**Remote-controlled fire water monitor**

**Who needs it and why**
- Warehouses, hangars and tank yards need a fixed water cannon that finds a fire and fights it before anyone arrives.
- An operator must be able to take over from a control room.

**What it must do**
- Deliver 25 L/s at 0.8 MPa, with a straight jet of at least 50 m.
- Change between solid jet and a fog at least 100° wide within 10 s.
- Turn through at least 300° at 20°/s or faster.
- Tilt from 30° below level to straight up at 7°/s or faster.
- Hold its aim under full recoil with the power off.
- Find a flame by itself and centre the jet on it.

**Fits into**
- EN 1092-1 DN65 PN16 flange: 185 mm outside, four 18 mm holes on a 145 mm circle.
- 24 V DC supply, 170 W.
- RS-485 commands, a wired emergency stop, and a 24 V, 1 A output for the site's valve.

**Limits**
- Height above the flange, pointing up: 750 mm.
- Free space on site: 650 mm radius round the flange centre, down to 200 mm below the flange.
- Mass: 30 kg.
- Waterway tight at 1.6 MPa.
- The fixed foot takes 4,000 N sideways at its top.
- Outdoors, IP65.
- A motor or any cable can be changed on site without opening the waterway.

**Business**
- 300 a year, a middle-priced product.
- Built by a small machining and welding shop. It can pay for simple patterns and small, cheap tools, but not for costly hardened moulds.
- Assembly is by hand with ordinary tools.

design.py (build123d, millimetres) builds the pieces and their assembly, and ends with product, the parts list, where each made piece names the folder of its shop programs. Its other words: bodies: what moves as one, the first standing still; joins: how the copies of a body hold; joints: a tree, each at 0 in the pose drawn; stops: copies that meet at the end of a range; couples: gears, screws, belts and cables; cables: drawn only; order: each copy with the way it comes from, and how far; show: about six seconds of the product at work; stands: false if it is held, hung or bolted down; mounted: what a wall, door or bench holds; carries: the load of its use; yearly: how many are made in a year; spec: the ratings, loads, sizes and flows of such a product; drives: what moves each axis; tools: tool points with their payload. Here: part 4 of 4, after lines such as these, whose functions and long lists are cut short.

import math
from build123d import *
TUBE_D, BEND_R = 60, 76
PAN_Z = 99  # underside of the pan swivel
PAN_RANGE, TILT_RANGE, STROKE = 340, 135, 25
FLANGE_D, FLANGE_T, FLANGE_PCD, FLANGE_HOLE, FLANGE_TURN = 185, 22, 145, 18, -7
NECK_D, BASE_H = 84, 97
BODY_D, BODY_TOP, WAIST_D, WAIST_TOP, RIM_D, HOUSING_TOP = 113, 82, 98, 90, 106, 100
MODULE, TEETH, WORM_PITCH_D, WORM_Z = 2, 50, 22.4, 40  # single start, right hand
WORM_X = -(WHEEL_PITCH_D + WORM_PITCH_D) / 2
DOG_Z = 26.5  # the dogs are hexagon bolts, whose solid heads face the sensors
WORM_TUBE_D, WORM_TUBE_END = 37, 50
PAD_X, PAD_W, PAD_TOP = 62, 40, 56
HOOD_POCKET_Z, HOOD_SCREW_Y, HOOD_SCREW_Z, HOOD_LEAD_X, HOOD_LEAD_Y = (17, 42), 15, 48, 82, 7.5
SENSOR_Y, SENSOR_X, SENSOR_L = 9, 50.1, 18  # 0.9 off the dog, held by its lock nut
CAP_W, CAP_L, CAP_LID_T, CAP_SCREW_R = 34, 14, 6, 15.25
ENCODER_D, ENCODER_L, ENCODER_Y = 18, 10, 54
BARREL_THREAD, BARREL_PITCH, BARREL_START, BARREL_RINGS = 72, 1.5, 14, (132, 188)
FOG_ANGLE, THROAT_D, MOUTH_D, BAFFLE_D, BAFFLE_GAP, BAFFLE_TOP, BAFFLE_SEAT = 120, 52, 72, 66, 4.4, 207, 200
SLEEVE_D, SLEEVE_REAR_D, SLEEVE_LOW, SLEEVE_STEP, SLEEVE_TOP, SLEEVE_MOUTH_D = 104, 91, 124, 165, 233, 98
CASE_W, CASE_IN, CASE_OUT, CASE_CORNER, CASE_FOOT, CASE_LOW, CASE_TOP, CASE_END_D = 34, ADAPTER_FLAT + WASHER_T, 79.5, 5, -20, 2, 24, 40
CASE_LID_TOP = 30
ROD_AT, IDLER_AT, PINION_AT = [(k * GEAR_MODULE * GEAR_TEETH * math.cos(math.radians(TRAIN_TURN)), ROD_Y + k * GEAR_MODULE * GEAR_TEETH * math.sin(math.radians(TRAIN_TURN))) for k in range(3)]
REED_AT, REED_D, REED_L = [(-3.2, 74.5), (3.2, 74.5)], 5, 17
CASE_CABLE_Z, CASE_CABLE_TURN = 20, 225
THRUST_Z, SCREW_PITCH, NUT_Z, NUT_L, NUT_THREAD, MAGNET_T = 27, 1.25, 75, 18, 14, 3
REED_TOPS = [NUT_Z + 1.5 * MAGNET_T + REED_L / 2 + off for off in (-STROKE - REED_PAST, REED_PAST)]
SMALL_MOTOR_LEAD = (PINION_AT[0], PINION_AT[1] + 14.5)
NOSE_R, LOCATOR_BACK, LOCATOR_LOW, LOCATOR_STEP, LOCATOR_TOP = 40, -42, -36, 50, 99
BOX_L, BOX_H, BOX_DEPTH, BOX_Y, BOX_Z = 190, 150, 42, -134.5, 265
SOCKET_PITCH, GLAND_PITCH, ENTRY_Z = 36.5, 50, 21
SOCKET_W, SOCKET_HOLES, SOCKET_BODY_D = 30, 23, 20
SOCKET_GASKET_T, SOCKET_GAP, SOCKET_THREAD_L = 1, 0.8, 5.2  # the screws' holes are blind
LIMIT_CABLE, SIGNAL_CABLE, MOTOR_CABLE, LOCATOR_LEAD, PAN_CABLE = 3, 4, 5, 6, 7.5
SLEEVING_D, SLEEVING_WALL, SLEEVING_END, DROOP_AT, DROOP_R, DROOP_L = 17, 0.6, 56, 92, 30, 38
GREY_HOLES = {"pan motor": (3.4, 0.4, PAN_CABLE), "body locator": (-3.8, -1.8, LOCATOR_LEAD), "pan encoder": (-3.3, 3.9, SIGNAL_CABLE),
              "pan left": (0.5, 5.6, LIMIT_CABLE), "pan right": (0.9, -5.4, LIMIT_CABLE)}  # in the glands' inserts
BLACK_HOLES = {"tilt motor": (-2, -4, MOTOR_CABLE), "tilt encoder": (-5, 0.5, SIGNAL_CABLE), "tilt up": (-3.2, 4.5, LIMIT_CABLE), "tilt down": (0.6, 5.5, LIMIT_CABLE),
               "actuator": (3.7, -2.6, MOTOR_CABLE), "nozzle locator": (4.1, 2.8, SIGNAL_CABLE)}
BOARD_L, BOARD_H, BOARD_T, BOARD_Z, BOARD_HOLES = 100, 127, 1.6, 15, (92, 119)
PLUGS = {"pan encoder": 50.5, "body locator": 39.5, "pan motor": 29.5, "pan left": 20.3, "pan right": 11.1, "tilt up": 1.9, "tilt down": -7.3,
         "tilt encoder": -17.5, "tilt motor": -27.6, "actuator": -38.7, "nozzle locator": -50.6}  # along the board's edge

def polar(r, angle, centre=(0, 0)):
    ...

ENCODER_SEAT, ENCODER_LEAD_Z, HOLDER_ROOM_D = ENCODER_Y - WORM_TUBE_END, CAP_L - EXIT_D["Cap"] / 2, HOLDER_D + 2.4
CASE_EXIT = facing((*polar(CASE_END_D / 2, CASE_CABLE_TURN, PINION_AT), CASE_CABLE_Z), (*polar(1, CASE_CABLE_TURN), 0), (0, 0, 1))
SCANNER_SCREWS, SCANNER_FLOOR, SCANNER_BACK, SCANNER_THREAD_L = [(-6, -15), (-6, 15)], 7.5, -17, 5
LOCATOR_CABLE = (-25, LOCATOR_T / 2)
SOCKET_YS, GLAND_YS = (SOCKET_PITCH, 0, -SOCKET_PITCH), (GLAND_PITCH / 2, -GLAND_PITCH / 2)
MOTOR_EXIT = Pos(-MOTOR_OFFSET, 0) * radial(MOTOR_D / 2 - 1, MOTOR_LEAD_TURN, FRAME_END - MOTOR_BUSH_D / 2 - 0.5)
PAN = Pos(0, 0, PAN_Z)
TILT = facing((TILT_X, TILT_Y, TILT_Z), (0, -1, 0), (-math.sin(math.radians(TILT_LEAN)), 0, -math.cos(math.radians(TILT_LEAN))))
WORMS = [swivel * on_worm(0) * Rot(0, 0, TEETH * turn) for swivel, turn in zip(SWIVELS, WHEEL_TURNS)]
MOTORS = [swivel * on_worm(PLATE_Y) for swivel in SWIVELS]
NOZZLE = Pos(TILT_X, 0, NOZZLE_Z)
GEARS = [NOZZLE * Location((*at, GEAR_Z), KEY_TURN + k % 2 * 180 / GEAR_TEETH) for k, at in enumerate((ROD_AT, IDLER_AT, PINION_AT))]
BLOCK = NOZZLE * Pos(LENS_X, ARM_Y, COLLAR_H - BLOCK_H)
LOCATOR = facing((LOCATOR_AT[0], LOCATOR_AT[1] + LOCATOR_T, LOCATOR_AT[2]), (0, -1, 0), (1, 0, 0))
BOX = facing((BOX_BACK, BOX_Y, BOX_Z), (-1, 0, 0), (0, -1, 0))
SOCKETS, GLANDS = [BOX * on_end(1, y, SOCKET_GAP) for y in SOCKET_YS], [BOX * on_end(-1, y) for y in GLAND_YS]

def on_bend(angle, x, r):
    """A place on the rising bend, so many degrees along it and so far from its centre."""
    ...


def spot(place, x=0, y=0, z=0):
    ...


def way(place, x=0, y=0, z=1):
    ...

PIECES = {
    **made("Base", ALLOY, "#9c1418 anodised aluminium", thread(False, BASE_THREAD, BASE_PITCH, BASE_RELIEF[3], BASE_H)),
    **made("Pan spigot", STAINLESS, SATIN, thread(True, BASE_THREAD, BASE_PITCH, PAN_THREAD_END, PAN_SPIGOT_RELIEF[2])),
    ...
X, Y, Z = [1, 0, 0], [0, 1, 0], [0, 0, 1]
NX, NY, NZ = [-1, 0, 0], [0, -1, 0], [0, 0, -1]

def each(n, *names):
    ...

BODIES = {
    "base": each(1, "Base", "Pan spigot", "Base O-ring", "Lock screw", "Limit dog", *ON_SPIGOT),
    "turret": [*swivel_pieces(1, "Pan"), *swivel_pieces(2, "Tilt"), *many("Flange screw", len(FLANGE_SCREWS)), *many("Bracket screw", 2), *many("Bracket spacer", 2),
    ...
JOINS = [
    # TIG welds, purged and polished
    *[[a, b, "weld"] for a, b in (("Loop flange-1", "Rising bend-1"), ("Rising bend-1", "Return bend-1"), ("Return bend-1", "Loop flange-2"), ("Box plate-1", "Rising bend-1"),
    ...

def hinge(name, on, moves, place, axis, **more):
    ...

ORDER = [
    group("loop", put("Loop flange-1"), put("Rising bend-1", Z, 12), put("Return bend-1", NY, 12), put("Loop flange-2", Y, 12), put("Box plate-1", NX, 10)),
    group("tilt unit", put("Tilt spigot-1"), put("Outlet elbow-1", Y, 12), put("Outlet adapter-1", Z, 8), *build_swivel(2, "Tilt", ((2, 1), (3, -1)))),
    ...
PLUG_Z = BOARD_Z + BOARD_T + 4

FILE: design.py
def cable(d, finish, *legs):
    """Each leg is a body and corners on it; the cable rounds every corner as widely as its neighbours allow."""
    corners = [(body, Vector(p)) for body, points in legs for p in points]
    runs = [b - a for (_, a), (_, b) in zip(corners, corners[1:])]
    sharp = [0, *[math.tan(math.radians(a.get_angle(b)) / 2) for a, b in zip(runs, runs[1:])], 0]
    stations = [(*corners[0], runs[0])]
    for k in range(1, len(runs)):
        if sharp[k] > 0.001:
            reach = sharp[k] * min(runs[j].length / (sharp[j] + sharp[j + 1]) for j in (k - 1, k))
            stations += [(corners[k][0], corners[k][1] + run.normalized() * along, run) for run, along in ((runs[k - 1], -reach), (runs[k], reach))]
    stations.append((*corners[-1], runs[-1]))
    stations = [now for now, then in zip(stations, [*stations[1:], None]) if not then or (then[1] - now[1]).length > 0.5]
    return {"d": d, "finish": finish, "through": [[body, [round(v, 2) for v in at], [round(v, 4) for v in run.normalized()]] for body, at, run in stations]}


def into_box(plug):
    """Through a sleeving and its hole in the insert, and on to its plug."""
    gland, (x, y, _) = (0, GREY_HOLES[plug]) if plug in GREY_HOLES else (1, BLACK_HOLES[plug])
    mouth = [(DROOP_L + 16, y, DROOP_AT - x), (DROOP_R, y, DROOP_AT - x), (x, y, DROOP_AT - x), (x, y, DROOP_AT - DROOP_R)] if gland == 0 else [(x, y, SLEEVING_END + 4)]
    edge = -BOARD_L / 2
    return [*[spot(GLANDS[gland], *p) for p in (*mouth, (x, y, 0), (x, y, -18))], spot(BOX, edge - 9, PLUGS[plug], PLUG_Z + 0.5), spot(BOX, edge + 2, PLUGS[plug], PLUG_Z + 0.5)]


def down_bend(x, d, *angles):
    """Lying on the back of the rising bend."""
    r = BEND_R + math.sqrt((TUBE_D / 2 + d / 2 + 0.2) ** 2 - x ** 2)
    return [on_bend(angle, x, r / math.cos(math.radians(7.5))) for angle in angles]


def in_waist(swivel, d, z, *angles):
    """Lying in a housing's waist."""
    return [spot(swivel, *polar((WAIST_D / 2 + d / 2 + 1) / math.cos(math.radians(15)), angle), z) for angle in angles]


def from_hood(swivel, side):
    return [spot(swivel, *p) for p in ((SENSOR_X + SENSOR_L, side * SENSOR_Y, DOG_Z), (HOOD_LEAD_X, side * HOOD_LEAD_Y, DOG_Z), (HOOD_LEAD_X, side * HOOD_LEAD_Y, PAD_TOP + 2))]


def from_cap(swivel, out):
    return [spot(swivel, WORM_X, WORM_TUBE_END + ENCODER_LEAD_Z, WORM_Z + z) for z in (ENCODER_D / 2, CAP_W / 2 + 1, CAP_W / 2 + out)]


def from_motor(motor, out):
    return [spot(motor * MOTOR_EXIT, z=z) for z in (0, 7, out)]


def round_pinion(r, angle, z):
    return spot(NOZZLE, *polar(r, angle, PINION_AT), z)


# Rails: 24 V 7.5 A from the site through the two-pin socket, a 7.5 A fuse, a surge diode and the bulk capacitors; 24 V for motors and valve from it through the 16 A stop relay;
#   24 V 0.5 A for sensors and stop loop through a resetting fuse; 5 V 1 A from that through a step-down regulator. The three-pin socket is RS-485.
# Stop: the site's stop button feeds the relay's coil and the drivers' sleep pins through the four-pin socket, so pressing it cuts the motors in two ways and shuts the valve;
#   the controller reads the loop and the switched rail, and so finds a stuck contact.
# Valve (the site's, 24 V 1 A): a 60 V high-side switch behind a 1.5 A resetting fuse, with a flyback diode, on the four-pin socket.
# Pan motor (2.4 A, limited to 3.5 A): first 6 A bridge driver, grey 2 x 1 mm2 cable. Tilt motor (2.4 A, limited to 2.7 A): second driver, black 2 x 0.75 mm2 cable.
# Pattern motor (1 A, and limited to that): third driver; it shares the actuator's five-core cable with the two reed switches, which go to inputs.
# The controller caps the three motors at 5.5 A in sum, so that with valve and electronics the monitor draws 7.0 A at most.
# Encoders: 5 V and two counter inputs each. Limit sensors: 24 V and one pulled-up input each; flame sensors: two. No plug fits a socket of another kind.
BLACK_CABLE, GREY_CABLE = "black rubber", "#74777e plastic"
BEND_STEPS = (67.5, 52.5, 37.5, 22.5)
SPLICE = NOZZLE * CASE_EXIT * Pos(0, 0, -8)  # end of the five-core cable's sheath
CORES = [spot(SPLICE, *polar(1.7, 72 * k)) for k in range(5)]
CABLES = [
    cable(PAN_CABLE, GREY_CABLE, ("turret", [*from_motor(MOTORS[0], 31), (14, -140, 92), (36, -92, 135), (36, -62, 195), (12, -48, 230), (-38, -34, 220), (-56, 10, 212), (-57, 48.5, 208),
                                       *into_box("pan motor")[1:]])),
    cable(LOCATOR_LEAD, GREY_CABLE, ("turret", [spot(LOCATOR, SCANNER_BACK, *LOCATOR_CABLE), spot(LOCATOR, LOCATOR_BACK, *LOCATOR_CABLE), (54, 78, 199), (22, 74, 163), (0, 68, 136), (-32, 62, 138), (-47, 54, 180),
                                     *into_box("body locator")])),
    cable(SIGNAL_CABLE, GREY_CABLE, ("turret", [*from_cap(PAN, 25), *into_box("pan encoder")])),
    *[cable(LIMIT_CABLE, BLACK_CABLE, ("turret", [*from_hood(PAN, side), spot(PAN, HOOD_LEAD_X, side * HOOD_LEAD_Y, z), *in_waist(PAN, 3, z, 45, 75, 105), (-48, 47, PAN_Z + z), (-57 - GREY_HOLES[plug][1], 48, PAN_Z + z + 26), *into_box(plug)]))
      for side, z, plug in ((1, BODY_TOP + 2.4, "pan left"), (-1, BODY_TOP + 5.6, "pan right"))],
    cable(MOTOR_CABLE, BLACK_CABLE, ("turret", [*from_motor(MOTORS[1], 23), *down_bend(-7, 5, *BEND_STEPS), (-14, 40, 248), (-52, 40, 241), *into_box("tilt motor")])),
    cable(SIGNAL_CABLE, BLACK_CABLE, ("turret", [*from_cap(TILT, 27), *in_waist(TILT, 4, BODY_TOP + 4, 85, 55, 25, -5, -35), (66, -165, 222), (60, -150, 262), (42, -110, 300), (24, -74, 336), *down_bend(3, 4, *BEND_STEPS),
                                      (-2, 46, 240), (-58, 46, 244), *into_box("tilt encoder")])),
    *[cable(LIMIT_CABLE, BLACK_CABLE, ("turret", [*from_hood(TILT, side), spot(TILT, HOOD_LEAD_X, side * HOOD_LEAD_Y, PAD_TOP + 20), (58 + x, -150, 205), (36 + x, -105, 285), (24 + x, -66, 332), *down_bend(x + 4, 3, *BEND_STEPS),
                                        (x, 46 + x / 2, 236), (-62, 46 + x / 2, 246 - x), *into_box(plug)])) for side, x, plug in ((-1, 3, "tilt up"), (1, 6.2, "tilt down"))],
    cable(MOTOR_CABLE, BLACK_CABLE, ("nozzle", [spot(SPLICE), round_pinion(CASE_END_D / 2 + 2, CASE_CABLE_TURN, CASE_CABLE_Z), round_pinion(CASE_END_D / 2 + 13, CASE_CABLE_TURN, CASE_CABLE_Z), (13, 30, 420), (-28, 28, 396), (-32, 30, 350), (20, 42, 300), (85, 44, 250), (118, 42, 262)]),
          ("turret", [(96, 22, 320), (50, 0, 362), (4, -70, 378), (-2, -72, 338), *down_bend(-1.8, 5, *BEND_STEPS), (-8, 43, 234), (-54, 43, 235), *into_box("actuator")])),
    cable(SIGNAL_CABLE, BLACK_CABLE, ("nozzle", [spot(BLOCK), spot(BLOCK, z=-4), spot(BLOCK, z=-14), (192, 9, 388), (171, 14, 355), (160, 26, 295), (152, 42, 235)]),
          ("turret", [(116, 42, 222), (92, 42, 248), (60, 44, 244), (0, 50, 228), (-60, 50, 235), *into_box("nozzle locator")])),
    *[cable(0.9, colour, ("nozzle", [*[spot(NOZZLE, x + side, y, height) for height in (top - REED_L, CASE_TOP, z - side)], spot(NOZZLE, -7, 71, z - side), spot(NOZZLE, -13, 71.4, z - side), *[round_pinion(13, angle, z - side) for angle in (55, 115, 175)], core]))
      for (x, y), top, z, signal in zip(REED_AT, REED_TOPS, (CASE_TOP - 3.3, CASE_TOP - 5.5), (CORES[0], CORES[2]))
      for side, colour, core in ((-0.6, "white plastic", signal), (0.6, "brown plastic", CORES[1]))],
    *[cable(1.2, colour, ("nozzle", [*[spot(NOZZLE, SMALL_MOTOR_LEAD[0] + side, SMALL_MOTOR_LEAD[1], z) for z in (CASE_LID_TOP, CASE_CABLE_Z + side)], round_pinion(16, 160, CASE_CABLE_Z + side), core]))
      for side, colour, core in ((-0.7, "red plastic", CORES[3]), (0.7, "black plastic", CORES[4]))],
    *[cable(d, BLACK_CABLE, ("turret", [spot(BOX, BOX_L / 2 + SOCKET_GAP - 12, y, ENTRY_Z), spot(BOX, BOARD_L / 2 - 2, y, ENTRY_Z)])) for y, d in zip(SOCKET_YS, (5, 4, 4))],

    *[cable(1.2, BLACK_CABLE, ("turret", [spot(socket, *p) for p in ((0, 4, 21), (-2, 20, 21), (4, 30, 14), (12, 26, 7), (SOCKET_HOLES / 2, SOCKET_HOLES / 2 + 2.8, 4))])) for socket in SOCKETS],  # the caps' cords
]

product = {
    "name": "Motorised fire water monitor",
    "yearly": 300,
    "pieces": PIECES,
    "bodies": BODIES,
    "joins": JOINS,
    "joints": [
        hinge("pan", "base", "turret", PAN * Pos(0, 0, WORM_Z), Z, range=[-PAN_RANGE / 2, PAN_RANGE / 2]),
        hinge("tilt", "turret", "nozzle", TILT * Pos(0, 0, WORM_Z), Y, range=[0, TILT_RANGE]),
        {"name": "pattern", "type": "slide", "on": "nozzle", "moves": "sleeve", "at": spot(NOZZLE, z=sum(BARREL_RINGS) / 2), "axis": Z, "range": [-STROKE, 0]},
        hinge("pan worm", "turret", "pan worm", WORMS[0], way(WORMS[0])),
        hinge("tilt worm", "turret", "tilt worm", WORMS[1], way(WORMS[1])),
        *[hinge(name, "nozzle", name, place, Z) for name, place in zip(("lead screw", "idler", "pinion"), GEARS)],
    ],
    "stops": [{"joint": "pattern", "at": 0, "between": ["Lead nut-1", "Stop washer-1"]}, {"joint": "pattern", "at": -STROKE, "between": ["Lead nut-1", "Lead screw-1"]}],
    "couples": [
        {"follows": "pan worm", "drive": "pan", "ratio": -TEETH, "between": ["Worm-1", "Worm wheel-1"]},
        {"follows": "tilt worm", "drive": "tilt", "ratio": -TEETH, "between": ["Worm-2", "Worm wheel-2"]},
        {"follows": "lead screw", "drive": "pattern", "ratio": -360 / SCREW_PITCH, "between": ["Lead screw-1", "Lead nut-1"]},
        {"follows": "idler", "drive": "lead screw", "ratio": -1, "between": ["Gear-2", "Gear-1"]},
        {"follows": "pinion", "drive": "idler", "ratio": -1, "between": ["Gear-3", "Gear-2"]},
    ],
    # Worms at 40 % and the lead screw at 25 % efficiency; all three lock themselves, so there are no brakes. The drivers' current limits set the peaks.
    "drives": [
        {"joint": "pan", "by": ["Pan gearhead-1", "Pan motor shaft-1"], "rated": 30, "peak": 45, "speed": 24, "brake": False},
        {"joint": "tilt", "by": ["Tilt gearhead-1", "Tilt motor shaft-1"], "rated": 70, "peak": 85, "speed": 8.6, "brake": False},
        {"joint": "pattern", "by": ["Pattern motor head-1", "Pattern motor shaft-1"], "rated": 300, "peak": 550, "speed": 5, "brake": False},
    ],
    "tools": [{"on": "Sleeve-1", "at": spot(NOZZLE, z=SLEEVE_TOP), "payload_kg": 1.2}],
    "cables": CABLES,
    "order": ORDER,
    "show": [{"move": {"tilt": 70}, "seconds": 1.4}, {"move": {"pan": -70}, "seconds": 1.1}, {"move": {"pan": 60, "tilt": 55}, "seconds": 1.6},
             {"move": {"pattern": -STROKE}, "seconds": 0.8}, {"move": {"pan": 0, "tilt": 80}, "seconds": 1}, {"move": {"pattern": 0, "tilt": 0}, "seconds": 1.4}],
    "carries": [{"on": ["Outlet adapter-1"], "newtons": 1200, "way": NZ}],  # recoil at 30 L/s, which the water puts on the elbow along the jet
    "stands": False,
    "mounted": ["Base-1"],
    "spec": {
        "grams": 22000,
        "volts": 24, "watts": 170, "ip": 65,
        "mates": [["Base-1", f"PCD {FLANGE_PCD}"]],
        "flows": [{"of": "water", "bar": 8, "in": [0, 0, 5], "out": spot(NOZZLE, z=SLEEVE_TOP - 2)}],
        "loads": [{"in": copy, "bar": 16} for copy in each(1, "Base", "Rising bend", "Return bend", "Outlet elbow", "Barrel")]
                 + [{"on": "Base-1", "newtons": 4000, "way": NX, "at": [0, 0, BASE_H]}, {"on": "Baffle-1", "newtons": 1700, "way": Z, "at": spot(NOZZLE, z=BAFFLE_SEAT)}],
    },
}
